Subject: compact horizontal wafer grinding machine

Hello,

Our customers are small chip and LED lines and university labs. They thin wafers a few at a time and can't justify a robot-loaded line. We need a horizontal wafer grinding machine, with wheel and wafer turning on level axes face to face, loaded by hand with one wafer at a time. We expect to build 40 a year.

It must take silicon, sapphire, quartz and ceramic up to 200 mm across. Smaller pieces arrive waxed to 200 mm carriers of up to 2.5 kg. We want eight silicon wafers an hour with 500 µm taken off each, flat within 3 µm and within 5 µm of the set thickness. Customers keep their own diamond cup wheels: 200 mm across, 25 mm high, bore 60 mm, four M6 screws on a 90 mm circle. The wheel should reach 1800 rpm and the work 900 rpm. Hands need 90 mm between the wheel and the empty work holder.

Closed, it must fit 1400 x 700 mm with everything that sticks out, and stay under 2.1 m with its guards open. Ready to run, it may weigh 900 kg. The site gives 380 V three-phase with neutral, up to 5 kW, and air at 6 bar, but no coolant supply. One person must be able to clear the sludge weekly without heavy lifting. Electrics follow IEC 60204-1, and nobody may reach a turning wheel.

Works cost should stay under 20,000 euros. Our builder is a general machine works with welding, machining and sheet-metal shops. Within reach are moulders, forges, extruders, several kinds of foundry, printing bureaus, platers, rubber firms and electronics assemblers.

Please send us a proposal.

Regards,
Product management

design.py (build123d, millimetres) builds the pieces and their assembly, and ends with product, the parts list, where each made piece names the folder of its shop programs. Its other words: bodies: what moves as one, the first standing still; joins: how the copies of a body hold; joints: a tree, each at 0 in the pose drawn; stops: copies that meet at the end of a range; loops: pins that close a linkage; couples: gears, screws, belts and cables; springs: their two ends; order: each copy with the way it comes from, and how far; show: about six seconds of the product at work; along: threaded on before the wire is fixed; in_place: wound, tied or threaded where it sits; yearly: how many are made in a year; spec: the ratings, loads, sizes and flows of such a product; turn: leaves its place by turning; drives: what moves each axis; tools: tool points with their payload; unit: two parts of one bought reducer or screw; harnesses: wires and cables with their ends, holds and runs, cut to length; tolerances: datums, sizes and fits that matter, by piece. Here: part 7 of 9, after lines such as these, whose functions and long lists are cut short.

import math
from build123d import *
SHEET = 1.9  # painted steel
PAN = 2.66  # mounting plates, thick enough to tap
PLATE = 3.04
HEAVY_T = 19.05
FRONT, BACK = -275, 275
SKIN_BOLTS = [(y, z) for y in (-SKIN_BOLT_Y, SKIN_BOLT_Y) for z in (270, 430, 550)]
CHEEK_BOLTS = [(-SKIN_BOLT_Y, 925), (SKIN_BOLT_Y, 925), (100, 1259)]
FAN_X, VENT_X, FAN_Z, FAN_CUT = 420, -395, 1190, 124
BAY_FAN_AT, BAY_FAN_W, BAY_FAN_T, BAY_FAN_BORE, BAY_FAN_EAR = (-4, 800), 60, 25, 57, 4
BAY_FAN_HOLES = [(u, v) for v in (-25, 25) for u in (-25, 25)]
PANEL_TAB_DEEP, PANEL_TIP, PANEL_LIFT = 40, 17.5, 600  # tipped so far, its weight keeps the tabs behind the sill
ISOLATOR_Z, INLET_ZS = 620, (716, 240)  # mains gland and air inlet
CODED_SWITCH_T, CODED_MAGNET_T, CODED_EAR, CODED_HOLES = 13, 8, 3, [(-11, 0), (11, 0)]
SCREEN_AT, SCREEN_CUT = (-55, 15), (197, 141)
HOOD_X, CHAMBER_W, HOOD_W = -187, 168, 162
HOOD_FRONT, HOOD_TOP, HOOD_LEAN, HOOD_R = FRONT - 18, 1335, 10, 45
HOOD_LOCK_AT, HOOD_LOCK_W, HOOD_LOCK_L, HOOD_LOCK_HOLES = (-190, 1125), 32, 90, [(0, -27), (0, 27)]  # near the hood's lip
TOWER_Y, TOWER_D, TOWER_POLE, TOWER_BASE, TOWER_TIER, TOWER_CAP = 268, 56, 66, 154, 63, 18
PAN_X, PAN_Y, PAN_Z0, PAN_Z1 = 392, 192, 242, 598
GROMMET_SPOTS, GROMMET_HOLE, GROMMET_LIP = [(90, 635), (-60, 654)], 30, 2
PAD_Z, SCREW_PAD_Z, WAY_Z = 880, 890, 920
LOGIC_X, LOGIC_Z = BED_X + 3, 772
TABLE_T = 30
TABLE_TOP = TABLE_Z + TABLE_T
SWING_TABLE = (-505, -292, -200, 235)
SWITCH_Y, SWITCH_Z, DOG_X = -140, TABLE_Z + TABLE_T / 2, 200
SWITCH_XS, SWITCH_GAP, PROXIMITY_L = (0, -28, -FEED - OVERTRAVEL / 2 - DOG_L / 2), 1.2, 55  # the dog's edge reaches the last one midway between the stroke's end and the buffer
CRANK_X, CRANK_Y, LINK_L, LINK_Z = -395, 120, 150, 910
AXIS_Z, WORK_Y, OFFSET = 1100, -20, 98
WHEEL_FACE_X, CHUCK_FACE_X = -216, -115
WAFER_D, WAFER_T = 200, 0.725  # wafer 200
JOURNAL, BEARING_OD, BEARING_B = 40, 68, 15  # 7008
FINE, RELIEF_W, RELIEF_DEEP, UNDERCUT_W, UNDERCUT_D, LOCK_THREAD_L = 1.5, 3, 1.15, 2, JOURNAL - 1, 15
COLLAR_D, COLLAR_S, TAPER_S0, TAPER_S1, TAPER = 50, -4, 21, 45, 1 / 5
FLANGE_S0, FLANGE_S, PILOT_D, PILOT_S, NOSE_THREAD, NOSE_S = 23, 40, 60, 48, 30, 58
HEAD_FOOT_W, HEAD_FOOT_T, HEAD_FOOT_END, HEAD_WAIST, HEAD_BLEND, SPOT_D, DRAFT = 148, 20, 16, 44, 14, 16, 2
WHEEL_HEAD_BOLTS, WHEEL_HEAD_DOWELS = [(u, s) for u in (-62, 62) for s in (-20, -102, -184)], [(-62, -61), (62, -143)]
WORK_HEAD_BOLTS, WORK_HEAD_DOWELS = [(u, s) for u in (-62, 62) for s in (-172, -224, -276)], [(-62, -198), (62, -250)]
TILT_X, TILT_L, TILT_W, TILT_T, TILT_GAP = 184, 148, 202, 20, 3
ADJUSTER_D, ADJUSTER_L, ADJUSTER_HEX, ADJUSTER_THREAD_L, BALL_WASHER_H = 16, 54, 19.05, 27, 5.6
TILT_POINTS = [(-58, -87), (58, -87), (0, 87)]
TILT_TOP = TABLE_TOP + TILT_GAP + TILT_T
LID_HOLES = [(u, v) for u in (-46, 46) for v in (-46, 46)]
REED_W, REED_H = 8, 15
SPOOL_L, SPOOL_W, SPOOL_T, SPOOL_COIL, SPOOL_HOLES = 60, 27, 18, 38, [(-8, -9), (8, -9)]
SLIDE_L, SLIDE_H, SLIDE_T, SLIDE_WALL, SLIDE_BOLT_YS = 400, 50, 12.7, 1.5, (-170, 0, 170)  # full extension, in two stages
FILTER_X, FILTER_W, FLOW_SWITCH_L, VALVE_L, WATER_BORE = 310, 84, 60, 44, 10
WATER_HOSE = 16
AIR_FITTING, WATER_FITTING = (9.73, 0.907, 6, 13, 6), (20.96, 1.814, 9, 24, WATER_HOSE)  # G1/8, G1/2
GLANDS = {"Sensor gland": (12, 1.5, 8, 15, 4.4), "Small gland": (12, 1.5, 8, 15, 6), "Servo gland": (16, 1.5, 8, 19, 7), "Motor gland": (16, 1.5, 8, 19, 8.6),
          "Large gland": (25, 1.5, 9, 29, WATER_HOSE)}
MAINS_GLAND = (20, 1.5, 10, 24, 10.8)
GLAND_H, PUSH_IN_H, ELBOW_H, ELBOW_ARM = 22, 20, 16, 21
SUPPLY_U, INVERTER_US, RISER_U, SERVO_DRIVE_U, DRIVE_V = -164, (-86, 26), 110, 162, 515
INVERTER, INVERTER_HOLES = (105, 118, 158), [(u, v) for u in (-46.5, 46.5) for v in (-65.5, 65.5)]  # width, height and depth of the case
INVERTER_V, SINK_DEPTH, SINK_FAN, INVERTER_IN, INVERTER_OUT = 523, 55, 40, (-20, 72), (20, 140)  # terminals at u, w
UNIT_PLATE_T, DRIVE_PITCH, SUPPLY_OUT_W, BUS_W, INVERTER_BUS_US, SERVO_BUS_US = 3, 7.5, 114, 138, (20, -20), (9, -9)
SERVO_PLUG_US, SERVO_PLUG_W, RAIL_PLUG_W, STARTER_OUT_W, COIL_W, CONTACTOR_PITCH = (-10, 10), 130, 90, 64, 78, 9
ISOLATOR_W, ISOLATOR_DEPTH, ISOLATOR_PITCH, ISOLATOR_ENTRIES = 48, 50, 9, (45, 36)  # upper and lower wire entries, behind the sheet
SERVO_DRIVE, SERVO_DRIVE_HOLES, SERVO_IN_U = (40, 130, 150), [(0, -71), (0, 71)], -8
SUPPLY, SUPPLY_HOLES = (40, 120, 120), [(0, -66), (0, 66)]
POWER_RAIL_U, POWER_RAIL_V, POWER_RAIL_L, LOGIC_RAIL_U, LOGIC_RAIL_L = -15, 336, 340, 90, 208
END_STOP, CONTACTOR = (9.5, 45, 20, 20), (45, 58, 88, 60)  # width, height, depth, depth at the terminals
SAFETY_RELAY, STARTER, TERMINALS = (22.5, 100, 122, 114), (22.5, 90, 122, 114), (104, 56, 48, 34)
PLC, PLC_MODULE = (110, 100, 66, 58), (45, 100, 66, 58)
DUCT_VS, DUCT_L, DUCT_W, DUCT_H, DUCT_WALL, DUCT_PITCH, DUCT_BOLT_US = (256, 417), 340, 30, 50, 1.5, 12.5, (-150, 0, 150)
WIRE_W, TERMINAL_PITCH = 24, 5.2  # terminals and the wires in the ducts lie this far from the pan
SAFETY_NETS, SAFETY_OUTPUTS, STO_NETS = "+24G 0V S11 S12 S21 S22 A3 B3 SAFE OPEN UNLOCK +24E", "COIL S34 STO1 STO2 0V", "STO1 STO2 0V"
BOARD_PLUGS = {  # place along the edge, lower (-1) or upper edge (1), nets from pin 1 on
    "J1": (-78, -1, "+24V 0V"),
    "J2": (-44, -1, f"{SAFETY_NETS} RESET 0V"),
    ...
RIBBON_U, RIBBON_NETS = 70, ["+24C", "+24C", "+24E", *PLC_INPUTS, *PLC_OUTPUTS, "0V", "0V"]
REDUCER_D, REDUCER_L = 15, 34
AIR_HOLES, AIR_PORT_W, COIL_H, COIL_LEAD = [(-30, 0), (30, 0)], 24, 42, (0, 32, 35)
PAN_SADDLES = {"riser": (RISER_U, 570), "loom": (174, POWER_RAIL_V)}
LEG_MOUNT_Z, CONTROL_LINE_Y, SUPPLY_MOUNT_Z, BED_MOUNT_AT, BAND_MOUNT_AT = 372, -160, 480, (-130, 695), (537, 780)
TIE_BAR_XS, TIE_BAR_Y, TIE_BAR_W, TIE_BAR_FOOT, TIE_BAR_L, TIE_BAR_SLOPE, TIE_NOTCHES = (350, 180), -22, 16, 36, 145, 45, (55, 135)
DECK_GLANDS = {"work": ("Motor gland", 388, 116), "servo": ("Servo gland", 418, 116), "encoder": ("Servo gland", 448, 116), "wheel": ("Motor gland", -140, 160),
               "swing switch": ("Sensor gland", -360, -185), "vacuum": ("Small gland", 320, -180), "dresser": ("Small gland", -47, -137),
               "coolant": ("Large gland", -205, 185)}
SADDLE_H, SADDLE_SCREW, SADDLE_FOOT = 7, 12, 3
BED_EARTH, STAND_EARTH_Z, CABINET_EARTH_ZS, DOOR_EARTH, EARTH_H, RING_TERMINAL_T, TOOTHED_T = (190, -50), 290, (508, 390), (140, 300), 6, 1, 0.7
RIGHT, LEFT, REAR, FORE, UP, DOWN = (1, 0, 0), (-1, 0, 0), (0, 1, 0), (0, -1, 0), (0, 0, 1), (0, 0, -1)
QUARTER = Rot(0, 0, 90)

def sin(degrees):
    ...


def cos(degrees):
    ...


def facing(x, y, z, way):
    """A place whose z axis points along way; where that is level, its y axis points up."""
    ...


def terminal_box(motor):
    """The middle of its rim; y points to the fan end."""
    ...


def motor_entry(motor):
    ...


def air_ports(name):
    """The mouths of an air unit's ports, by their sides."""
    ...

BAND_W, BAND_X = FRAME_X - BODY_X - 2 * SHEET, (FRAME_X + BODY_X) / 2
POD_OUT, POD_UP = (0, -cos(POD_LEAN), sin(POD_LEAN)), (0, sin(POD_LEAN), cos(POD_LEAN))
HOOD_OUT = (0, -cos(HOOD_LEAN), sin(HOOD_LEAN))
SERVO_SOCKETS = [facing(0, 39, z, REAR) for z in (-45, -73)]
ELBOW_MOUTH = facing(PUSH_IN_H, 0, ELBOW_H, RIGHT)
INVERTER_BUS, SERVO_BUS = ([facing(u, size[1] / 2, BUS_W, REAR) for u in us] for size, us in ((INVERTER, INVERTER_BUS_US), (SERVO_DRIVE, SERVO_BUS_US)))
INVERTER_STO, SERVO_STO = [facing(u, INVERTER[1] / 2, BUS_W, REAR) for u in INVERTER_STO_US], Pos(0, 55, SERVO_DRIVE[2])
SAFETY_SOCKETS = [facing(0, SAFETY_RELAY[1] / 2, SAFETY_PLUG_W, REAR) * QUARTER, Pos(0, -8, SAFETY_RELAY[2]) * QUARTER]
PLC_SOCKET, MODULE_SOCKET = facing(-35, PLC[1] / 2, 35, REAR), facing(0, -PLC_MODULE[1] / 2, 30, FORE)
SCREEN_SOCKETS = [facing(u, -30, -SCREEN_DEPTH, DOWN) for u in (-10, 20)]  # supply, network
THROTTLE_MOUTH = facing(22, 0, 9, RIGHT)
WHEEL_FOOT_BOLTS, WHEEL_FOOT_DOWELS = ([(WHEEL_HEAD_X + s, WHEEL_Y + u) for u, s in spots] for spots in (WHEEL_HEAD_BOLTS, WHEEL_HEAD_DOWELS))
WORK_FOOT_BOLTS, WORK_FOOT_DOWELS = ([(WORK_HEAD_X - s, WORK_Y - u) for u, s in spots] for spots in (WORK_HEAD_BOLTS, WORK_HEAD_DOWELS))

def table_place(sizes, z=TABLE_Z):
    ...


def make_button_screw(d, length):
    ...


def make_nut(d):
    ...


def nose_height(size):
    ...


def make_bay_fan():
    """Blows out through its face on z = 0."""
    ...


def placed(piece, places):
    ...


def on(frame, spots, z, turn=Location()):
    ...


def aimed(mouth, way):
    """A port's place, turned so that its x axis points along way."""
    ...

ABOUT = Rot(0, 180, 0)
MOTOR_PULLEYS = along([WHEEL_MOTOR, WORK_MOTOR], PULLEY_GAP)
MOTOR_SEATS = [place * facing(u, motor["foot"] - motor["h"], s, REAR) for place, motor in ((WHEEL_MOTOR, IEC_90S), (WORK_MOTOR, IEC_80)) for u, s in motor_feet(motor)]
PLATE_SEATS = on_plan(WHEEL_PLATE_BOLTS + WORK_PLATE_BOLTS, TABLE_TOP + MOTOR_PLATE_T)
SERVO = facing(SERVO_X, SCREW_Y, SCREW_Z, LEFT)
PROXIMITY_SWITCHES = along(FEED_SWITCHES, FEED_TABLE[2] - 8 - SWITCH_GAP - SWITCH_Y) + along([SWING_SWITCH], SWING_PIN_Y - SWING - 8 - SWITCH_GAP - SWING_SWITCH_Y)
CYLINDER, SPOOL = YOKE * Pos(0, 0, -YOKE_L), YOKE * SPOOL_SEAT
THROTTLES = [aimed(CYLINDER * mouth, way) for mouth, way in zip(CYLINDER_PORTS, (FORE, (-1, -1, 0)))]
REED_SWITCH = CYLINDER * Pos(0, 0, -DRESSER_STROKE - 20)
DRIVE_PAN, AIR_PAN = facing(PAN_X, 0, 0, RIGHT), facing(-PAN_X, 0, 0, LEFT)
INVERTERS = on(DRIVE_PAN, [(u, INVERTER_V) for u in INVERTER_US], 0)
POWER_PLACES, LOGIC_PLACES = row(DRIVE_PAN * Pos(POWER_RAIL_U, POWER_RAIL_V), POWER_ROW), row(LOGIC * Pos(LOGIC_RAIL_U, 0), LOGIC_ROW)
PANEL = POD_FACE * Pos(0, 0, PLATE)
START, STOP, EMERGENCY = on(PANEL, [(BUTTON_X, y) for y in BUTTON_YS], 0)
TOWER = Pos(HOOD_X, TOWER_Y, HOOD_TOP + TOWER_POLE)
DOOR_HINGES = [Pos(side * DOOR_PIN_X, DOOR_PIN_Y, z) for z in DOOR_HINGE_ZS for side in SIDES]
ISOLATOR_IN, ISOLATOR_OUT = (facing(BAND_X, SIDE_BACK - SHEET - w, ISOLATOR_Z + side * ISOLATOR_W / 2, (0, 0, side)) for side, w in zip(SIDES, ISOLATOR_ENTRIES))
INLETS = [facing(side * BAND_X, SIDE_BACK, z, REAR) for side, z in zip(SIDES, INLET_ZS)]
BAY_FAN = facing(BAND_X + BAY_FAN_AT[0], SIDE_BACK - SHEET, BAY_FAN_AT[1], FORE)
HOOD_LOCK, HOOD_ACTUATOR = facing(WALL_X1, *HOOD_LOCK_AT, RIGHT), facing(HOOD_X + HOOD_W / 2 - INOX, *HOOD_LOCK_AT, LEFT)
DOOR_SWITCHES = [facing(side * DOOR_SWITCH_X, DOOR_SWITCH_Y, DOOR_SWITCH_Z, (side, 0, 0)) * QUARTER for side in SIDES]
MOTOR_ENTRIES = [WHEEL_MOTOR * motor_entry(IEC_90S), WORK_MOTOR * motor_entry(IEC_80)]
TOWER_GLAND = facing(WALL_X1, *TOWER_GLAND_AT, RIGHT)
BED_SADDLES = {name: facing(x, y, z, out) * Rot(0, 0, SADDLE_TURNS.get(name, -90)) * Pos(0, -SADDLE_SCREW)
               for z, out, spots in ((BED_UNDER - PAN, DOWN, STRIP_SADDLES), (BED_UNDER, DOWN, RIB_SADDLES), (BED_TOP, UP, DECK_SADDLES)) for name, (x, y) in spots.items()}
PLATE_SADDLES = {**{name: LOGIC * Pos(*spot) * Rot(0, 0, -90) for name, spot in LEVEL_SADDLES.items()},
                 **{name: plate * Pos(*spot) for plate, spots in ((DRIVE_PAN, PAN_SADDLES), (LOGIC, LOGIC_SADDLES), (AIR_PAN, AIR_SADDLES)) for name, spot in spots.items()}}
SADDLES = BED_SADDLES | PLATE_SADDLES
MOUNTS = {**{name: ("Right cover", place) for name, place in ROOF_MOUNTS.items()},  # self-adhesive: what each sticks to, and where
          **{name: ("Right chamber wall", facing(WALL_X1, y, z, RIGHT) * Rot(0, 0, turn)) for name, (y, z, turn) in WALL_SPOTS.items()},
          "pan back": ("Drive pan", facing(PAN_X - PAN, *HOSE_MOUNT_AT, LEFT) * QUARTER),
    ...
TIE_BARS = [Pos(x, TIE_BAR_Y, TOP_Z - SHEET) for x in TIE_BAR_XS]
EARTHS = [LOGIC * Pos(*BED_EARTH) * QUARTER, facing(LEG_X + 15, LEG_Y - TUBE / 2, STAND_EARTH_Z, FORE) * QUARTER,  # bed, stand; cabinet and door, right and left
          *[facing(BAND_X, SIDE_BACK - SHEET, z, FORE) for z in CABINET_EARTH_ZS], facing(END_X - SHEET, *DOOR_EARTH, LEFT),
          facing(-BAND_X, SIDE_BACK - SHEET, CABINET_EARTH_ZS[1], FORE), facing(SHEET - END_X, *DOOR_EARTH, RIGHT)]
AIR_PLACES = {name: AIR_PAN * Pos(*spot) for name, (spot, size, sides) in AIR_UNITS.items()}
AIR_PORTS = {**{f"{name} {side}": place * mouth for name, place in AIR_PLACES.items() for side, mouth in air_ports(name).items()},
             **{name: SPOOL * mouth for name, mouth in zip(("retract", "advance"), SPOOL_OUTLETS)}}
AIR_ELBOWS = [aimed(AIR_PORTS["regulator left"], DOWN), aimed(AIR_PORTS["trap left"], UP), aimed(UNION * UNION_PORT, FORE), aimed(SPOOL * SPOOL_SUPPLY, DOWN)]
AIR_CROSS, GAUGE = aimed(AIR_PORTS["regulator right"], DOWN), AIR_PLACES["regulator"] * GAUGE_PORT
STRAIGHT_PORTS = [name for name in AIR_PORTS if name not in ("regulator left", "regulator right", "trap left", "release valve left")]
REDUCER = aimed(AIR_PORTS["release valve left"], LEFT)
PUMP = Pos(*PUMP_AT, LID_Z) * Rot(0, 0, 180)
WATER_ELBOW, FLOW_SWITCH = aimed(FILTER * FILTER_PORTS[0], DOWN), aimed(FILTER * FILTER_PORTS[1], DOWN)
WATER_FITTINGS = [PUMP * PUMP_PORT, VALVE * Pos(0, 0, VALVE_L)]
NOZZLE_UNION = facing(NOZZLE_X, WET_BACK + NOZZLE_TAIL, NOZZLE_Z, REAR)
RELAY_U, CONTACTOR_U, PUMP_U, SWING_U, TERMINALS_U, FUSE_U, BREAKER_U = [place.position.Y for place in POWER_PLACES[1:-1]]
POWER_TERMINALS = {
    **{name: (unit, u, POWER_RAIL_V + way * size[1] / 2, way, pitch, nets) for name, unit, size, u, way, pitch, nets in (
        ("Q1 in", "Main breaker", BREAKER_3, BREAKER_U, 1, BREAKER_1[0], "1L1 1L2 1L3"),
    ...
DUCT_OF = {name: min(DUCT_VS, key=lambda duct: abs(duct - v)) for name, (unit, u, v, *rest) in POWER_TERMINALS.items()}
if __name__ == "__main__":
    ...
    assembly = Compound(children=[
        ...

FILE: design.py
        BAY_FAN * make_bay_fan(),  # Bay fan-1
        *placed(make_button_screw(4, 10), on(BAY_FAN, BAY_FAN_HOLES, -SHEET, ABOUT)),  # Bay fan screw
        *placed(make_nut(4), on(BAY_FAN, BAY_FAN_HOLES, BAY_FAN_EAR)),  # Bay fan nut
    ])


def named(*items):
    """Copies by name: "Bed" is the only one, ("Leg", 4) the first four, ("Leg", 3, 4) the third to the fourth."""
    copies = []
    for item in items:
        if isinstance(item, tuple):
            copies += [f"{item[0]}-{k}" for k in range(item[1] if len(item) > 2 else 1, item[-1] + 1)]
        else:
            copies.append(item if item[0] == "@" or item[-1].isdigit() else item + "-1")
    return copies


def made(material, finish, *names, **more):
    return {name: {"folder": name.lower().replace(" ", "_"), "material": material, "finish": finish, **more} for name in names}


def bought(what, material, finish, grams, *threads, **more):
    return {"bought": what, "material": material, "finish": finish, "grams": grams, **({"threads": list(threads)} if threads else {}), **more}


def standard(what, *names, **more):
    return {name: {"bought": what, **more} for name in names}


def thread(outside, d, pitch, z0, z1, at=(0, 0)):
    return {"male": outside, "d": d, "pitch": pitch, "from": [*at, z0], "to": [*at, z1]}


def port(d, pitch, place, depth):
    """A tapped hole that goes in at a place."""
    return {"male": False, "d": d, "pitch": pitch, "from": list(place.position), "to": list((place * Pos(0, 0, -depth)).position)}


def male(fitting):
    return thread(True, *fitting[:2], 0, -fitting[2])


def ports(fitting, *mouths):
    return [port(*fitting[:2], mouth, fitting[2] + 2) for mouth in mouths]


def air_threads(name):
    return ports(AIR_FITTING, *air_ports(name).values())


def motor_threads(motor):
    return [port(*GLANDS["Motor gland"][:2], motor_entry(motor), 6), *[port(3, 0.5, place, 12) for place in on(terminal_box(motor), LID_HOLES, 0)]]


def shaft_threads(length):
    return [thread(True, NOSE_THREAD, FINE, TAPER_S1 + RELIEF_W, NOSE_S), thread(True, JOURNAL, FINE, -1 - length, -length - LOCK_THREAD_L)]


def join(how, base, *others):
    return [[other, named(base)[0], how] for other in named(*others)]


def put(way, travel, *items):
    return {"put": named(*items), "from": way, "travel": travel}


def bring(path, *items, **more):
    """The path runs from the place outward."""
    return {"put": named(*items), "path": path, **more}


def first(*items):
    return {"put": named(*items)}


def group(name, *steps):
    return {"group": name, "steps": list(steps)}


def joint(kind, name, base, at, axis, **more):
    """Each joint moves the body of its own name."""
    return {"name": name, "type": kind, "on": base, "moves": name, "at": list(at), "axis": list(axis), **more}


def opposite(way):
    return tuple(-v for v in way)


def spindle_steps(k, name, nose, *over_quill):
    """Builds spindle k on its shaft; what is threaded over the quill goes on before the nose cap."""
    tail = opposite(nose)
    rings = [(f"Spindle bearing inner-{n}", f"Spindle bearing outer-{n}") for n in range(4 * k - 3, 4 * k + 1)]
    return [first(f"{name} shaft"), put(tail, 400, *rings[0]), put(tail, 400, *rings[1]), put(tail, 400, f"{name} spacer"), put(tail, 400, f"{name} housing"),
            put(tail, 150, *rings[2]), put(tail, 150, *rings[3]), put(tail, 120, f"Spindle lock nut-{k}"), put(tail, 120, f"Rear cap-{k}"),
            put(tail, 40, ("Rear cap screw", 4 * k - 3, 4 * k)), put(UP, 20, f"Shaft key-{k}"), *[put(nose, 120, piece) for piece in over_quill],
            put(nose, 80, f"@nose cap {k}"), put(nose, 40, ("Nose cap screw", 6 * k - 5, 6 * k)), put(nose, 60, f"Slinger-{k}"), put(UP, 60, f"Drive pin-{k}")]


def motor_steps(k, name):
    """The motor is screwed to its plate at the bench; washers, nuts and bolts slip in from the side, under the fins."""
    feet = range(4 * k - 3, 4 * k + 1)
    out = {n: math.copysign(1, MOTOR_SEATS[n - 1].position.Y - MOTOR_PULLEYS[k - 1].position.Y) for n in feet}
    slot_out = {n: math.copysign(1, PLATE_SEATS[n - 1].position.Y - MOTOR_PULLEYS[k - 1].position.Y) for n in feet}
    return [group(f"motor {k}", first(f"{name} motor plate"), put(DOWN, 40, ("Motor screw", feet[0], feet[-1])), put(UP, 40, f"{name} motor", f"{name} motor shaft"),
                  *[bring([(0, 0, lift), (0, 80 * out[n], 0)], f"Motor {part}-{n}") for part, lift in (("washer", 13), ("nut", 11.5)) for n in feet]),
            put(UP, 300, f"@motor {k}"), put(RIGHT, 20, f"Motor gland-{k + 2}"),
            *[bring([(0, 0, 25.5), (0, 19 * slot_out[n], 0), (0, 0, 300)], f"Motor plate {part}-{n}") for part in ("washer", "bolt") for n in feet]]


def jack_steps(k, screw, head):
    return [group(f"jack screw {k}", first(screw), put(opposite(head), 50, f"Jack nut-{k}")), group(f"jack {k}", first(f"Jack block-{k}"), put(head, 50, f"@jack screw {k}")),
            put(UP, 40, f"@jack {k}"), put(UP, 40, ("Jack block screw", 2 * k - 1, 2 * k))]


def belt_steps(k, name, out):
    """The guard's back goes over both shafts ahead of the pulleys."""
    pair = (2 * k - 1, 2 * k)
    return [group(f"guard back {k}", first(f"{name} guard back"), put(out, 20, (f"{name} guard post", 2)), put(opposite(out), 20, ("Guard post nut", *pair))),
            put(out, 80, f"@guard back {k}"), bring([(0, 0, 14), (0, -60, 0)], f"Guard foot screw-{k + 1}"), bring([(0, 0, 14), (0, 8, 0), (0, 0, 250)], f"Guard foot screw-{3 * k - 2}"),
            put(out, 60, f"Spindle pulley-{k}", f"{name} motor pulley"), put(UP, 20, f"Pulley set screw-{k}", f"Pulley set screw-{k + 2}"),
            {"put": named(f"{name} belt"), "in_place": "wound"},
            group(f"guard {k}", first(f"{name} guard band"), put(out, 20, f"{name} guard face")), put(out, 70, f"@guard {k}"), put(out, 20, ("Guard screw", *pair))]


def stud_steps(out, studs, unit, k):
    """Two studs are welded on; the unit and its nuts, the k-th pair, follow."""
    return [put(out, 12, studs), put(out, 12, unit), put(out, 12, ("Stud nut", 2 * k - 1, 2 * k))]


def saddle_steps(out, spots):
    screw, among = ("Saddle screw", BED_SADDLES) if spots.keys() <= BED_SADDLES.keys() else ("Short saddle screw", PLATE_SADDLES)
    return [put(out, 20, *[f"{piece}-{list(names).index(name) + 1}" for name in spots]) for piece, names in (("Tie saddle", SADDLES), (screw, among))]


def mount(name):
    return f"Tie mount-{list(MOUNTS).index(name) + 1}"


def rail_steps(k, rail, length, *units):
    """The units slide on along the rail, between two end stops."""
    return group(rail.lower(), first(rail), *[put(REAR, length, unit) for unit in named(f"End stop-{2 * k - 1}", *units, f"End stop-{2 * k}")],
                 put(RIGHT, 30, ("End stop screw", 2 * k - 1, 2 * k)))


def cabinet_steps(k, name, out, keeper, earths, fittings):
    """The cabinet is screwed on through its doorway; the door is then dropped on its pins, standing open."""
    inward, side = opposite(out), out[0]
    studs, *switch = stud_steps(out, ("Door switch stud", 4 * k - 3, 4 * k - 2), f"Door switch-{k}", 2 * k + 1)
    parts = ("Earth stud", "Earth washer", "Earth nut")
    earth_studs, *earth_nuts = [bring([(0, -60, 0), (100 * side, 0, 0)], (part, *earths)) for part in parts]
    door_stud, *door_nut = [put(inward, 20, f"{part}-{earths[1] + 1}") for part in parts]
    return [group(f"interlock {k}", first(f"Interlock bracket-{k}"), studs),
            group(f"{name} cabinet", first(f"Door frame-{k}"), put(inward, 40, keeper), put(inward, 100, f"Cabinet band-{k}"),
                  put(inward, 100, f"{name.capitalize()} cabinet back"), put(inward, 100, f"@interlock {k}"), put(inward, 20, f"Inner frame-{k}"), put(REAR, 20, f"Door hinge pin-{k}", f"Door hinge pin-{k + 2}"),
                  earth_studs, put(out, 20, f"Door seal-{k}"), *switch, *earth_nuts, *fittings, bring([(0, -60, 0), (100 * side, 0, 0)], f"Bulkhead nut-{k}")),
            put(out, 120, f"@{name} cabinet"),
            *[bring([(20 * side, 0, 0), (0, 12, 0) if y < 0 else (0, -20, -20), (100 * side, 0, 0)], f"Cabinet screw-{9 * k - 8 + n}") for n, (y, z) in enumerate(SKIN_BOLTS + CHEEK_BOLTS)],
            group(f"{name} door", first(f"Side door-{k}"), put(inward, 40, *[f"Door {part}-{n}" for part in ("stiffener", "hinge socket") for n in (k, k + 2)]),
                  door_stud, *stud_steps(inward, ("Door switch stud", 4 * k - 1, 4 * k), f"Door magnet-{k}", 2 * k + 2), *door_nut,
                  put(out, 40, f"Lock barrel-{k}", f"Lock plug-{k}"), put(inward, 30, f"Lock nut-{k}"), put(inward, 20, f"Lock cam-{k}")),
            bring([(0, 0, 24), (100 * side, 0, 0)], f"@{name} door", turn={"at": list(DOOR_HINGES[k - 1].position), "axis": UP, "angle": 90 * side})]


# Wiring
#
# 380 V, 3 phases, N, PE: gland, isolator (1L), main breaker C13 (2L), main contactor (3L), terminals X1, and from there
#   wheel inverter 5 A, work inverter 3.2 A, servo drive 3 A on L1 and N, pump starter 0.3 A, swing starter 0.1 A.
# 230 V: control breaker C6 (4L3), ahead of the contactor, to the supply of 24 V 5 A.
# 24 V, fused on the interface board: +24C 2 A for PLC, touch panel, valves and tower (1.2 A); +24S 1 A for sensors and buttons (0.1 A);
#   +24G 2 A for the safety relay and what it switches: contactor coil, hood lock, STO inputs and +24E (0.8 A); +24F 1 A for the two fans (0.33 A).
# Guards: S11 and S21 pass emergency button, right door and left door (A1 to A3, B1 to B3), then the hood's lock (S12, S22); the safety relay reads both pairs.
#   Loading: the PLC brakes the spindles and asks OPEN. The relay drops STO1 and STO2 (safe torque off of all three drives) and +24E (both starters and the
#   dresser's valve); the contactor stays in. UNLOCK follows 30 s later, which outlasts a free run-down of 21 s. Without power the hood stays locked.
#   Emergency button or side door: SAFE and +24E drop at once, and the drives brake; after 2 s both STO lines and the contactor drop. Controls and vacuum stay on.
# Size: the PLC finds the wheel's face by the rise of wheel torque at a creeping feed, at each wafer, which takes out wear and warm-up.
# Earth: stand, bed, right cabinet, both side doors, both starters and each motor by wire; chamber, skins, covers and left cabinet by their screws, on bare seats.
#   The front panel lifts out and has no earth; only sheathed cables lie behind it.

def listed(vector):
    return [round(v, 2) + 0 for v in vector]


class Harness:
    """Each end has its nets in the order of its pins, with - for an empty one; a wire or core takes the next free pin of its net, or shares the last."""
    PHASES = {"L1": "brown", "L2": "black", "L3": "grey", "U": "brown", "V": "black", "W": "grey", "N": "blue", "PE": "green-yellow"}
    CORES = "brown blue black white grey pink green yellow".split()

    def __init__(self, name, after):
        self.entry = {"name": name, "after": named(after)[0], "ends": {}, "holds": {}, "runs": [], "wires": [], "cables": []}
        self.pins = {}

    def terminate(self, name, nets, **end):
        self.entry["ends"][name] = end
        for pin, net in enumerate(nets.split(), 1):
            if net != "-":
                self.pins.setdefault((name, net), []).append(str(pin))
        return name

    def end(self, name, unit, by, place, nets="", **more):
        """The wires leave along the place's z axis; the pins lie along its x axis."""
        return self.terminate(name, nets, on=named(unit)[0], by=by, at=listed(place.position), out=listed(place.z_axis.direction), row=listed(place.x_axis.direction), **more)

    def plug(self, ref, **more):
        return self.terminate(ref, BOARD_PLUGS[ref][2], board="Interface board-1", ref=ref, fitted_in_place=True, **more)

    def earth(self, name, k, out, **more):
        seat = EARTHS[k] * Pos(0, 0, EARTH_H)
        return self.end(name, f"Earth stud-{k}" if k else "Bed earth stud", "ring M6", Plane(seat.position, seat.z_axis.direction, out).location, "PE", **more)

    def hold(self, name, at, way, **more):
        self.entry["holds"][name] = {"at": listed(at), "along": listed(way), **more}
        return name

    def tie(self, name, bundle):
        copy, seat = (f"Tie saddle-{list(SADDLES).index(name) + 1}", SADDLES[name]) if name in SADDLES else (mount(name), MOUNTS[name][1])
        place = seat * Pos(0, 0, SADDLE_H + bundle / 2)
        return self.hold(name, place.position, place.y_axis.direction, tie=copy)

    def along_bar(self, k, bundle):
        """Leads the bundle under a tie bar; gives its upper and its lower hold."""
        places = [TIE_BARS[k - 1] * Rot(TIE_BAR_SLOPE, 0, 0) * Pos(0, -s, -SHEET - bundle / 2) for s in TIE_NOTCHES]
        holds = [self.hold(f"bar {k} {end}", place.position, place.y_axis.direction, tie=f"Tie bar-{k}") for end, place in zip(("upper", "lower"), places)]
        self.straight(*holds)
        return holds

    def straight(self, *holds, **more):
        for a, b in zip(holds, holds[1:]):
            self.run(a, round(math.dist(*[self.entry["holds"][name]["at"] for name in (a, b)]) + 0.6), b, **more)

    def gland(self, name, copy, place):
        return self.hold(name, (place * Pos(0, 0, GLAND_H / 2)).position, place.z_axis.direction, by=copy)

    def deck(self, name):
        kind, x, y = DECK_GLANDS[name]
        k = [other for other, gland in DECK_GLANDS.items() if gland[0] == kind].index(name) + 1
        return self.gland(f"{name} gland", f"{kind}-{k}", Pos(x, y, PAD_Z))

    def run(self, *via, **more):
        self.entry["runs"].append({"via": list(via), **more})

    def pin(self, end, net):
        free = self.pins[end, net]
        return free.pop(0) if len(free) > 1 else free[0]

    def colour(self, net):
        return self.PHASES.get(net[-2:]) or self.PHASES[net[0]]

    def wires(self, a, b, nets, mm2, amps, colour=None):
        self.entry["wires"] += [[net, f"{a}.{self.pin(a, net)}", f"{b}.{self.pin(b, net)}", f"{mm2} mm2 {colour or self.colour(net)}", amps * (net != "PE")] for net in nets.split()]

    def cable(self, a, b, mm2, amps, kind="cable"):
        """Has a core for each pin of its second end."""
        nets = [net for end, net in self.pins if end == b]
        cores = [[net, self.pin(a, net), self.pin(b, net), self.colour(net) if "PE" in nets else self.CORES[k], amps * (net != "PE")] for k, net in enumerate(nets)]
        self.ready_made(a, b, f"{len(nets)}x{mm2} {kind}", cores=cores)

    def ready_made(self, a, b, kind, **more):
        self.entry["cables"].append({"kind": kind, "from": a, "to": b, **more})
        return self


def on_pan(u, v, w, way, pins=REAR):
    return aimed(facing(PAN_X + w, u, v, way), pins)


def mains_cable():
    """Goes on to the site's supply."""
    mains, nets = Harness("Mains", "@right cabinet"), "L1 L2 L3 N PE"
    mains.terminate("site", nets, by="open", at=[BAND_X, BACK + 20, INLET_ZS[0]], out=FORE)
    mains.end("isolator", "Isolator body", "ferrule", ISOLATOR_IN, nets, pitch=ISOLATOR_PITCH)
    mains.run("site", 46, mains.gland("gland", "Mains gland-1", INLETS[0]), 100, "isolator")
    mains.cable("site", "isolator", 2.5, 10)
    return mains


def power_wiring():
    power, x = Harness("Power", "@tank"), PAN_X + WIRE_W
    loom_u, under = PAN_SADDLES["loom"][0], INVERTER_V - INVERTER[1] / 2
    raised = {"wheel in": INVERTER_IN[1], "work in": INVERTER_IN[1]}  # these terminals lie before a heat sink
    for name, (unit, u, v, way, pitch, nets) in POWER_TERMINALS.items():
        power.end(name, unit, "ferrule", on_pan(u, v, raised.get(name, WIRE_W), (0, 0, way)), nets, pitch=pitch)
    for duct, v, corner, corner_v in zip(("Lower duct-1", "Upper duct-1"), DUCT_VS, ("lower corner", "upper corner"), (290, 380)):
        stops = sorted((POWER_TERMINALS[name][1], name) for name in POWER_TERMINALS if DUCT_OF[name] == v)
        forks = [power.hold(f"at {name}", (x, u, v), REAR) for u, name in stops[1:]]
        power.run(stops[0][1], (x, stops[0][0], v), forks[0], dressed=True)
        for (u, name), fork in zip(stops[1:], forks):
            step = [(PAN_X + w, u, v + DUCT_W / 2 + 8) for w in (WIRE_W, raised[name])] if name in raised else []
            power.run(fork, *step, name, dressed=True)
        power.run(*forks, **{"in": duct})
        power.run(forks[-1], (x, loom_u - 4, v), power.hold(corner, (x, loom_u, corner_v), UP), dressed=True)
    power.run("lower corner", power.tie("loom", 12), "upper corner", dressed=True)

    power.end("Q0", "Isolator body", "ferrule", ISOLATOR_OUT, "1L1 1L2 1L3 N PE", pitch=ISOLATOR_PITCH, after="@right cabinet")
    power.run("upper corner", 64, power.tie("leg", 12), 145, (540, 195, 385), power.hold("earths", (BAND_X, 200, 448), UP), 147, "Q0", cover="ties")
    power.run("earths", 277, (526, 198, 530), (520, 194, 660), power.earth("bed", 0, DOWN))
    power.run("earths", 60, power.earth("cabinet", 2, DOWN, after="@right cabinet"))
    power.run("lower corner", 68, power.earth("stand", 1, LEFT))
    for a, b, nets, mm2, amps in (
            ("Q0", "Q1 in", "1L1 1L2 1L3", 2.5, 10), ("Q0", "X1 neutral", "N PE", 2.5, 3), ("Q1 out", "K1 in", "2L1 2L2 2L3", 2.5, 10), ("K1 out", "X1 in", "3L1 3L2 3L3", 2.5, 10),
            ("Q1 out", "F1 in", "2L3", 2.5, 0.6), ("F1 out", "supply in", "4L3", 1.5, 0.6), ("X1 neutral", "supply in", "N PE", 1.5, 0.6),
            ("X1 wheel", "wheel in", "3L1 3L2 3L3 PE", 1.5, 5), ("X1 work", "work in", "3L1 3L2 3L3 PE", 1.5, 3.2), ("X1 neutral", "servo in", "3L1 N PE", 1.5, 3),
            ("X1 starters", "pump in", "3L1 3L2 3L3 PE", 1.5, 0.3), ("X1 starters", "swing in", "3L1 3L2 3L3 PE", 1.5, 0.1),
            *[("X1 earth", part, "PE", 2.5, 0) for part in ("stand", "bed", "cabinet")]):
        power.wires(a, b, nets, mm2, amps)

    riser = power.tie("riser", 22)
    for k, name, way_up, way_on, amps in (
            (1, "wheel", [396, (505, -20, 400), (470, 70, 400), (455, 108, 450)], [525, (-140, 160, 1080), (-190, 160, 1175), (-280, 150, 1188)], 3.3),
            (2, "work", [321, (500, 75, 398), (458, 108, 450)], [455, (415, 125, 1020), (420, 145, 1130), (350, 157, 1180)], 1.9)):
        nets, entry = f"U{k} V{k} W{k} PE", MOTOR_ENTRIES[k - 1]
        power.end(f"{name} out", f"{name.capitalize()} inverter", "ferrule", on_pan(INVERTER_US[k - 1] + INVERTER_OUT[0], under, INVERTER_OUT[1], DOWN), nets, pitch=DRIVE_PITCH)
        power.end(f"{name} motor", f"{name.capitalize()} motor", "ferrule", entry * Pos(0, 0, -65), nets, pitch=8)
        power.run(f"{name} out", *way_up, riser)
        power.run(power.deck(name), *way_on, power.gland(f"{name} entry", f"Motor gland-{k + 2}", entry), 71, f"{name} motor")
        power.cable(f"{name} out", f"{name} motor", 1.5, amps, "screened robot cable")
    power.run(riser, 326, "work gland")
    for k, name, pitch, by, nets, mm2, amps, over in ((0, "servo", 5.08, "M12 power 4", "U3 V3 W3 PE", 0.75, 2.8, [300, (438, 73, 1065)]),
                                                    (1, "encoder", 3.81, "M12 8", "ENC_5V ENC_0V CLOCK+ CLOCK- DATA+ DATA- BAT+ BAT-", 0.25, 0.2, [275, (467, 73, 1055)])):
        power.end(f"{name} out", "Servo drive", f"pluggable {pitch} {len(nets.split())}",
                  on_pan(SERVO_DRIVE_U + SERVO_PLUG_US[k], DRIVE_V - SERVO_DRIVE[1] / 2, SERVO_PLUG_W, DOWN, RIGHT), nets, fitted_in_place=True)
        power.end(name, "Feed servo", by, SERVO * SERVO_SOCKETS[k], nets, fitted_in_place=True)
        power.run(f"{name} out", 320, (490, 135, 396), (457, 112, 450), riser, 328, power.deck(name), *over, name)
        power.cable(f"{name} out", name, mm2, amps, "screened cable")
    power.end("pump", "Coolant pump", "lead", PUMP * facing(32, -70, 100, RIGHT), "U4 V4 W4 PE")
    power.end("swing", "Swing gearmotor", "lead", facing(CRANK_X - 15, CRANK_Y - 15, PAD_Z - 135, DOWN), "U5 V5 W5 PE")
    power.run(riser, 148, (PAN_X - PAN, *GROMMET_SPOTS[0]), power.tie("power 0", 15))
    power.straight("power 0", *[power.tie(f"power {k}", bundle) for k, bundle in enumerate((15, 15, 15, 6.4, 6.4, 6.4), 1)])
    power.run("power 6", 130, (-400, 90, 680), "swing")
    power.run("power 3", 350, (-110, 115, 675), (-140, 160, 780), "wheel gland")
    power.run("power 3", 520, (-110, 72, 635), (-140, 95, 540), (-40, 125, 500), "pump")  # slack to draw the tank out
    for k, name, u, length, amps in ((1, "pump", PUMP_U, 355, 0.3), (2, "swing", SWING_U, 330, 0.1)):
        out = power.end(f"{name} out", f"Motor starter-{k}", "ferrule", on_pan(u, POWER_RAIL_V + STARTER[1] / 2, STARTER_OUT_W, UP), f"U{k + 3} V{k + 3} W{k + 3} PE", pitch=TERMINAL_PITCH)
        power.run(out, length, (456, u + 30, 425), (455, 65, 428), (440, 106, 465), riser)
        power.cable(out, name, 0.75, amps)
    return power


def door_strap(name, side, stud):
    strap = Harness(f"{name.capitalize()} door earth", f"@{name} door")
    strap.run(strap.earth("cabinet", stud, DOWN), 250, (565 * side, 195, 320), (580 * side, 170, 250), strap.earth("door", stud + 1, DOWN))
    strap.wires("cabinet", "door", "PE", 2.5, 0, "flex green-yellow")
    return strap

def control_wiring():
    """24 V from the supply to the board, and from there to safety relay, contactor and starters."""
    supply, control = Harness("24 V supply", "@tank"), Harness("Control", "@tank")
    supply.end("supply", "Power supply", "ferrule", on_pan(SUPPLY_U, DRIVE_V + SUPPLY[1] / 2, SUPPLY_OUT_W, UP), "+24V 0V", pitch=DRIVE_PITCH)
    supply.run("supply", 135, (520, -180, 640), supply.plug("J1"), cover="twisted")
    supply.wires("supply", "J1", "+24V", 1, 2, "600 V red")
    supply.wires("supply", "J1", "0V", 1, 2, "600 V blue")
    for name, nets, mouth in zip(("relay", "outputs"), (SAFETY_NETS, SAFETY_OUTPUTS), SAFETY_SOCKETS):
        control.end(name, "Safety relay", f"pluggable 3.81 {len(nets.split())}", POWER_PLACES[1] * mouth, nets)
    control.end("wheel STO", "Wheel inverter", "pluggable 3.81 3", INVERTERS[0] * INVERTER_STO[0], STO_NETS, keyed="coding pins")
    control.end("coil", "Contactor", "ferrule", on_pan(CONTACTOR_U, POWER_RAIL_V + nose_height(CONTACTOR) / 2, COIL_W, UP), "COIL 0V RESET S34", pitch=CONTACTOR_PITCH)
    control.run(control.plug("J2"), 87, (523, CONTROL_LINE_Y, 660), control.tie("top tie", 15), 149, control.tie("supply", 15), 37,
                control.hold("fork", (524, CONTROL_LINE_Y + 4, 445), DOWN), 75, "relay", cover="ties")
    control.run(control.plug("J3"), 103, (523, CONTROL_LINE_Y + 12, 660), "top tie")
    control.run("fork", 130, (480, -120, 415), "coil")
    control.run("fork", 150, (556, -160, 380), "outputs")
    control.run("top tie", 115, (524, -146, 660), "wheel STO")
    for a, b, nets in (("J2", "relay", SAFETY_NETS), ("J2", "coil", "RESET 0V"), ("outputs", "coil", "COIL S34"), ("outputs", "wheel STO", STO_NETS)):
        control.wires(a, b, nets, 0.5, 0.3, "600 V blue")
    for k, name, u in ((1, "PUMP", PUMP_U), (2, "SWING", SWING_U)):
        nets = f"+24E 0V {name} {name}_OK"
        control.end(name.lower(), f"Motor starter-{k}", "pluggable 3.81 4", on_pan(u, POWER_RAIL_V + STARTER[1] / 2, RAIL_PLUG_W, UP, RIGHT), nets, keyed="coding pins")
        control.run("fork", 104 + 20 * k, (505, -130, 428), (484, u - 10, 425), name.lower())
        control.wires("J3", name.lower(), nets, 0.5, 0.05, "600 V blue")
    return supply, control


def torque_off_links():
    """Both safe-torque-off channels go on from drive to drive."""
    links = []
    for a, start, b, end, *way in (("Wheel inverter", INVERTERS[0] * INVERTER_STO[1], "Work inverter", INVERTERS[1] * INVERTER_STO[0], 60),
                                   ("Work inverter", INVERTERS[1] * INVERTER_STO[1], "Servo drive", DRIVE_PAN * Pos(SERVO_DRIVE_U, DRIVE_V) * SERVO_STO, 149, (552, 100, 606), (570, 148, 585))):
        link = Harness(f"Torque off to {b.lower()}", "@tank")
        link.run(link.end("out", a, "pluggable 3.81 3", start, STO_NETS, keyed="coding pins"), *way, link.end("in", b, "pluggable 3.81 3", end, STO_NETS, keyed="coding pins"))
        link.wires("out", "in", STO_NETS, 0.5, 0.03, "600 V blue")
        links.append(link)
    return links


def bus_cables():
    """The ribbon from board to PLC, and the fieldbus from drive to drive."""
    ribbon = Harness("Ribbon", "@tank")
    ribbon.terminate("J9", "", board="Interface board-1", ref="J9", exit=REAR)
    ribbon.run("J9", 115, (530, -18, LOGIC_Z), (578, -4, LOGIC_Z), ribbon.end("PLC", "PLC", "IDC 26", LOGIC_PLACES[1] * Pos(-35, 0, PLC[2]) * QUARTER, exit=FORE))
    cables = [ribbon.ready_made("J9", "PLC", f"ribbon {len(RIBBON_NETS)}-way", amps=0.3)]
    sockets = [("PLC module", LOGIC_PLACES[2] * MODULE_SOCKET), *[("Servo drive", DRIVE_PAN * Pos(SERVO_DRIVE_U, DRIVE_V) * mouth) for mouth in SERVO_BUS],
               *[("Work inverter", INVERTERS[1] * mouth) for mouth in INVERTER_BUS], ("Wheel inverter", INVERTERS[0] * INVERTER_BUS[0])]
    for (a, start), (b, end), length in zip(sockets[::2], sockets[1::2], (110, 150, 110)):
        bus = Harness(f"Bus to {b.lower()}", "@tank")
        bus.run(bus.end("out", a, "RJ45", start), length, bus.end("in", b, "RJ45", end))
        cables.append(bus.ready_made("out", "in", "Cat6 patch cable", d=5.5))
    return cables


def signal_wiring():
    """Sensors, valves, buttons and lamps, each on a cable of its own to the interface board."""
    def lead(harness, plug, name, unit, place, nets, *via, amps=0.02, by="lead", **more):
        harness.run(*via, harness.end(name, unit, by, place, nets, **more))
        harness.cable(plug, name, 0.25, amps)

    def guard(k):
        return DOOR_SWITCHES[k] * facing(-18, 0, CODED_SWITCH_T / 2, LEFT)

    def proximity(k):
        """IEC 60947-5-2: plus on pin 1, 0 V on pin 3, the output on pin 4."""
        return f"Proximity switch-{k + 1}", PROXIMITY_SWITCHES[k] * Pos(0, 0, -PROXIMITY_L) * ABOUT

    feed = Harness("Feed and chamber", "Tower pole")
    feed.run(feed.plug("J6"), 148, (518, -170, 885), (490, -212, 890), feed.tie("deck 1", 11))
    feed.straight("deck 1", *[feed.tie(f"deck {k}", bundle) for k, bundle in enumerate((14, 14, 12, 11, 9), 2)])
    for k, (name, tie, length) in enumerate((("home", "deck 3", 105), ("clear", "deck 3", 135), ("end", "deck 4", 120))):
        lead(feed, "J6", name, *proximity(k), f"+24S - 0V FEED_{name.upper()}", tie, length, (DOG_X + SWITCH_XS[k] + 15, -208, 897), by="M12 4", exit=DOWN, keyed="label")
    lead(feed, "J6", "dresser back", "Reed switch", REED_SWITCH * facing(0, -REED_H, -7, FORE), "+24S DRESSER_BACK", "deck 5", 150, (60, -195, 915))
    lead(feed, "J6", "dresser valve", "Dresser valve", SPOOL * facing(SPOOL_L / 2 + SPOOL_COIL, 0, SPOOL_T / 2, RIGHT), "DRESS 0V", "deck 5", 140, (58, -210, 900), (48, -180, 950), amps=0.1)
    feed.run(feed.plug("J7"), 195, (520, -125, 885), (518, -170, 892), (490, -212, 892), "deck 1")
    feed.run("deck 6", 125, (-75, -226, 900), feed.tie("wall 1", 9))
    feed.straight("wall 1", feed.tie("wall 2", 9))
    lead(feed, "J7", "hood", "Hood lock", HOOD_LOCK * facing(0, -HOOD_LOCK_W / 2, HOOD_LOCK_L / 2, FORE), "A3 S12 B3 S22 UNLOCK 0V", "wall 2", 110, amps=0.25)
    feed.run("wall 2", 140, (-93, -195, 1068), feed.tie("wall 3", 4.4))
    feed.straight("wall 3", feed.tie("wall 4", 4.4))
    feed.run("wall 4", 142, (-93, -125, 1240), feed.tie("wall 5", 4.4))
    feed.straight("wall 5", *[feed.tie(f"wall {k}", 4.4) for k in (6, 7)])
    lead(feed, "J7", "tower", "Tower base", TOWER * ABOUT, "GREEN RED 0V", "wall 7", 135, (-58, 225, 1268), feed.gland("tower gland", "Sensor gland-2", TOWER_GLAND), 200,
         (-172, 264, 1285), (HOOD_X, TOWER_Y, HOOD_TOP), amps=0.09, by="ferrule", pitch=3.5)

    left = Harness("Left side", "@tank")
    left.run(left.plug("J4"), 82, left.tie("right wall", 13))
    left.straight("right wall", *[left.tie(f"signal {k}", 12) for k in range(6)], left.tie("signal 6", 10.5), cover="ties")
    left.straight("signal 6", left.tie("left wall", 4.8))
    left.run("signal 6", 125, (-392, -66, 645), left.tie("valves 1", 9))
    left.straight("valves 1", left.tie("valves 2", 8))
    lead(left, "J4", "swing", *proximity(3), "+24S - 0V SWING_HOME", "signal 5", 335, (-330, -110, 690), (-360, -185, 790), left.deck("swing switch"), 90, (-372, -180, 932),
         by="M12 4", fitted_in_place=True)
    lead(left, "J4", "vacuum switch", "Vacuum switch", AIR_PLACES["switch"] * facing(0, 15, 48, REAR), "+24S 0V VACUUM_OK", "valves 2", 145, (-445, -90, 500))
    for k, name, *way in ((1, "vacuum", 120, (-428, -62, 546), (-453, -35, 535)), (2, "release", 150, (-442, -62, 505), (-453, -30, 458))):
        lead(left, "J4", f"{name} valve", f"Air valve-{k}", AIR_PLACES[f"{name} valve"] * Pos(COIL_LEAD), f"{name.upper()} 0V", f"valves {k}", *way, amps=0.09)
    lead(left, "J4", "flow switch", "Flow switch", FLOW_SWITCH * facing(0, 44, FLOW_SWITCH_L / 2, REAR), "+24S FLOW_OK", "signal 0", 120, (260, -48, 655),
         left.tie("flow", 4.2), 140, (240, 55, 635))
    lead(left, "J4", "door", "Door switch-2", guard(1), "A2 A3 B2 B3", "left wall", 100, (-520, -80, 675), left.tie("bed end", 4.8), 145, (-565, -195, 700), after="@left cabinet")

    door = Harness("Right cabinet", "@right cabinet")
    lead(door, "J5", "door", "Door switch-1", guard(0), "A1 A2 B1 B2", door.plug("J5"), 140, (528, -208, 862), door.tie("band", 4.8), 140, (560, -222, 705))
    door.run("J5", 205, (545, -160, 872), (540, -50, 868), door.tie("fan 1", 4.2))
    door.straight("fan 1", door.tie("fan 2", 4.2))
    lead(door, "J5", "bay fan", "Bay fan", BAY_FAN * facing(0, BAY_FAN_W / 2, BAY_FAN_T / 2, REAR), "+24F 0V", "fan 2", 130, (535, 205, 858), amps=0.08)

    top = Harness("Right cover", "@controls")  # it unplugs behind the right door, and comes off with the cover
    top.run(top.plug("J8"), 118, top.tie("tab", 14))
    top.run(top.end("PLC", "PLC", "RJ45", LOGIC_PLACES[1] * PLC_SOCKET), 105, top.tie("patch", 5.5), 84, "tab")
    top.run("tab", 420, (512, -65, 1150), (490, -8, 1275), top.tie("roof 1", 14), cover="spiral")
    top.straight("roof 1", *[top.tie(f"roof {k}", bundle) for k, bundle in enumerate((9, 9), 2)], cover="ties")
    (upper, lower), (to_screen, at_screen) = top.along_bar(1, 10), top.along_bar(2, 9)
    top.run("roof 1", 120, upper)
    top.run("roof 3", 88, to_screen)
    supply, network = [PANEL * Pos(*SCREEN_AT) * mouth for mouth in SCREEN_SOCKETS]
    lead(top, "J8", "screen", "Touch panel", supply, "+24C 0V", at_screen, 120, amps=0.25, by="pluggable 5.08 2")
    top.run(at_screen, 105, top.end("network", "Touch panel", "RJ45", network))
    top.ready_made("PLC", "network", "Cat6 patch cable", d=5.5)
    for name, place, nets, *way in zip(BUTTON_SETS, (START, STOP, EMERGENCY), ("+24S START", "+24S STOP", "S11 A1 S21 B1"), (upper, lower, lower), (115, 85, 140)):
        lead(top, "J8", name.lower(), f"{name} contacts", place * Pos(0, 0, -PLATE - 46) * ABOUT, nets, *way, by="ferrule", pitch=6)
    lead(top, "J8", "fan", "Filter fan", facing(FAN_X - 45, BACK - 75, FAN_Z + 50, FORE), "+24F 0V", "roof 1", 125, (385, 25, 1290), top.tie("roof fan", 4.2), 130, amps=0.25)
    return feed, left, door, top


def hoses():
    """Air: inlet, regulator, vacuum valve and ejector, or a second regulator and the release valve; then switch, trap and union. A third branch feeds the dresser's valve.
    Coolant: pump, filter, flow switch, valve and nozzle."""
    mouths = {name: (f"Air fitting-{k}", AIR_PORTS[name] * Pos(0, 0, PUSH_IN_H)) for k, name in enumerate(STRAIGHT_PORTS, 1)}
    mouths.update({name: (f"Air elbow-{k}", place * ELBOW_MOUTH) for k, (name, place) in enumerate(zip(("regulator", "trap left", "union", "dresser valve"), AIR_ELBOWS), 1)})
    mouths.update({name: (f"Water fitting-{k}", place * Pos(0, 0, PUSH_IN_H)) for k, (name, place) in enumerate(zip(("pump", "valve"), WATER_FITTINGS), 1)})
    mouths.update({"inlet": ("Air inlet", INLETS[1] * Pos(0, 0, -MAINS_GLAND[2] - 2) * ABOUT), "cross": ("Air cross", AIR_CROSS * Pos(0, 0, ELBOW_H + PUSH_IN_H)),
                   "lower branch": ("Air cross", AIR_CROSS * ELBOW_MOUTH), "upper branch": ("Air cross", AIR_CROSS * Rot(0, 0, 180) * ELBOW_MOUTH),
                   "rod side": ("Throttle-1", THROTTLES[0] * THROTTLE_MOUTH), "piston side": ("Throttle-2", THROTTLES[1] * THROTTLE_MOUTH),
                   "release valve left": ("Release regulator", REDUCER * Pos(0, 0, REDUCER_L)),
                   "filter": ("Water elbow", WATER_ELBOW * ELBOW_MOUTH), "nozzle": ("Nozzle union", NOZZLE_UNION * Pos(0, 0, PUSH_IN_H))})

    def hose(line, a, b, *via, kind="PU hose 6x4", d=AIR_FITTING[-1]):
        for name in (a, b):
            line.end(name, mouths[name][0], "fitting", mouths[name][1])
        if via:
            line.run(a, *via, b)
        return line.ready_made(a, b, kind, d=d)

    air, coolant, water = Harness("Chuck vacuum and dresser air", "@tank"), Harness("Coolant to nozzle", "@tank"), dict(kind="PU hose 16x12", d=WATER_HOSE)
    air.run("trap left", 112, (-405, 40, 400), air.tie("trap 1", 6))
    air.straight("trap 1", air.tie("trap 2", 6))
    air.run("trap 2", 340, (-395, 20, 630), (-350, -110, 635), (-310, -158, 657), air.tie("air 5", 10))
    air.run("upper branch", 56, air.tie("branch", 6), 370, (-395, 48, 634), (-347, -105, 642), (-310, -156, 660), "air 5")
    air.straight("air 5", air.tie("air 4", 10), *[air.tie(f"air {k}", 6) for k in (3, 2, 1)])
    air.run("air 1", 295, (310, -175, 690), air.deck("vacuum"), 275, (330, -180, 990), (360, -120, 1020), "union")
    air.run("air 4", 310, (-70, -138, 670), (-47, -137, 740), air.deck("dresser"), 56, "dresser valve")
    hose(air, "upper branch", "dresser valve")
    coolant.run("valve", 144, coolant.tie("coolant", WATER_HOSE), 410, (-130, 195, 665), (-205, 185, 740), coolant.deck("coolant"), 395, (-220, 205, 1100), (-232, 215, 1200), "nozzle")
    pumped = Harness("Coolant to filter", "@tank")
    pumped.run("pump", 620, (-50, 20, 490), (-60, -70, 600), (80, -112, 640), pumped.tie("pump hose", WATER_HOSE),  # this loop follows the tank out
               338, (345, -95, 625), (374, -10, 540), pumped.tie("pan back", WATER_HOSE), 138, "filter")
    return [hose(air, "trap left", "union"), hose(coolant, "valve", "nozzle", **water),
            hose(Harness("Air to rod side", "@tank"), "retract", "rod side", 145, (-30, -240, 1005)),
            hose(Harness("Air to piston side", "@tank"), "advance", "piston side", 149, (0, -224, 996)),
            hose(Harness("Air supply", "@left cabinet"), "inlet", "regulator", 350, (-550, 170, 255), (-440, 152, 350)),
            *[hose(Harness(f"Air to {b}", "@air pan"), a, b, length) for a, b, length in (
                ("cross", "vacuum valve left", 33), ("lower branch", "release valve left", 81), ("vacuum valve right", "ejector left", 33),
                ("release valve right", "switch left", 40), ("ejector down", "switch up", 15), ("switch down", "trap right", 86))],
            hose(pumped, "pump", "filter", **water)]


WHITE, GREY, YELLOW = "#d9d8d2 paint", "#5f6668 paint", "#e0a800 paint"
RAIL_SET = "profile rail size 20, 400 long, with two carriages, 17.8 kN"
SCREW_SET = "ball screw and nut 20 x 5, ground C3, thread 230 long"
FIXED_SET = "fixed screw support BK15, block 70 x 48, axis 28 high"
FREE_SET = "free screw support BF15, block 70 x 48, axis 28 high"
SERVO_SET = "AC servo motor 60 flange, 0.4 kW, 3000 rpm, plain shaft"
GEAR_SET = "induction gear motor 80 square, 25 W 380 V, 50:1, 28 rpm, 6.5 N m"
SPINDLE_BEARING = "angular contact bearing 7008, 40 x 68 x 15, 15 deg, P4"
WHEEL_MOTOR_SET = "three-phase foot motor IEC 90S, 1.5 kW, 2860 rpm, 380 V"
WORK_MOTOR_SET = "three-phase foot motor IEC 80, 0.75 kW, 1400 rpm, 380 V"
UNION_SET = "rotary union G1/4 for vacuum and water, carbon face seal, 1500 rpm"
HINGE_SET = "stainless torque hinge 60 x 56, 8 N m"  # the hood's weight gives 12.6 N m at most
HOOD_LOCK_SET = "guard locking safety switch, plunger 10 x 10, holds 1000 N, locked by spring, solenoid 24 V 6 W, 2 channels, IP69K, with flange seal and cable"
TOWER_SET = "light tower 56 mm, red and green, LED 24 V 4 W, on a pole M20"
LATCH_SET = "flush push-button latch 88 x 28, quarter turn"
SCREEN_SET = "touch panel 6.4 inch, cut-out 197 x 141, 24 V 6 W"
LOCK_SET = "cam lock 19 x 20, cam 35, quarter turn, with key"
ISOLATOR_SET = "main isolator switch 3-pole 25 A 400 V, with neutral and earth terminals, 22 mm mounting"
VALVE_SET = "mini ball valve G1/2, male to female, bore 10"
SLIDE_SET = "stainless telescopic slide 400 x 50 x 12.7, full extension, 70 kg a pair, with end stops, hold-in detent and release lever"
CYLINDER_SET = "round air cylinder 12 x 40, magnetic piston, 68 N at 6 bar"
GAUGE_SET = "back-entry pressure gauge 40, 0 to 10 bar, G1/8"
INVERTER_SETS = {"Wheel": "frequency inverter 1.5 kW, 400 V, 4.1 A, with fieldbus, DC braking and safe torque off",
                 "Work": "frequency inverter 0.75 kW, 400 V, 2.3 A, with fieldbus, DC braking and safe torque off"}
BUTTON_SETS = {"Start": ("push button switch 22 mm, momentary, 1 NO, 24 V", "#0c7a5a plastic"), "Stop": ("push button switch 22 mm, momentary, 1 NC, 24 V", "#8a1218 plastic"),
               "Emergency": ("emergency stop button 22 mm, 40 mm head, latching, 2 NC", "#c8381e plastic")}
POD_IN, HOOD_IN = opposite(POD_OUT), opposite(HOOD_OUT)
CONTACT, FEED_THRUST = WHEEL_FACE_X - CHUCK_FACE_X + WAFER_T, 1400
PANEL_WAY = (0, -sin(PANEL_TIP), cos(PANEL_TIP))
PANEL_TIPPED = {"left latch": 90, "right latch": 90, "front panel.turn": PANEL_TIP}
PANEL_OFF = {**PANEL_TIPPED, "front panel.slide": PANEL_LIFT}
SLIDES_OUT = {"right slide": SLIDE_L / 2, "left slide": SLIDE_L / 2}
DOWEL_HOLES = {  # in each piece's own coordinates
    "Wheel housing": [(u, TABLE_TOP - AXIS_Z + HEAD_FOOT_T / 2, s) for u, s in WHEEL_HEAD_DOWELS],
    "Work housing": [(u, TILT_TOP - AXIS_Z + HEAD_FOOT_T / 2, s) for u, s in WORK_HEAD_DOWELS],
    "Swing table": [Vector(x, y, TABLE_T / 2) - table_place(SWING_TABLE, 0).position for x, y in WHEEL_FOOT_DOWELS],
    "Tilt plate": [(x - TILT_X, y - WORK_Y, TILT_T / 2) for x, y in WORK_FOOT_DOWELS]}

product = {
    "name": "Horizontal wafer grinding machine",
    "yearly": 40,
    "pieces": {
        **made("mild steel S235", GREY, "Leg", "Corner plate", "Low rail", "Top rail", "Low tie", "Top tie"),
        **made("mild steel S235", GREY, "Foot plate", threads=[thread(False, 20, 2.5, 0, HEAVY_T)]),
        **made("galvanised steel DX51D", "zinc steel", "Floor plate", "Bay floor", "Drive pan", "Splash wall", "Air pan", "Logic plate", "Saddle strip"),
        **made("steel DC01", YELLOW, "Wheel guard back", "Wheel guard band", "Wheel guard face", "Work guard back", "Work guard band", "Work guard face",
               "Crank guard", "Crank guard front"),
        **made("cast iron GJL-300", GREY, "Bed", "Wheel housing", "Work housing"),
        **made("cast iron GJL-300", "blackened steel", "Feed table", "Swing table"),
        **made("steel C45", "blackened steel", "Nut bracket", "Servo bracket", "Stop block", "Switch dog", "Crank", "Crank pin", "Swing pin", "Link", "Rear cap", "Jack block",
               "Wheel spacer", "Work spacer", "Spindle pulley", "Wheel motor pulley", "Work motor pulley"),
        **made("steel C45", "blackened steel", "Tilt plate", threads=[thread(False, ADJUSTER_D, 1, 0, TILT_T, at) for at in TILT_POINTS]),
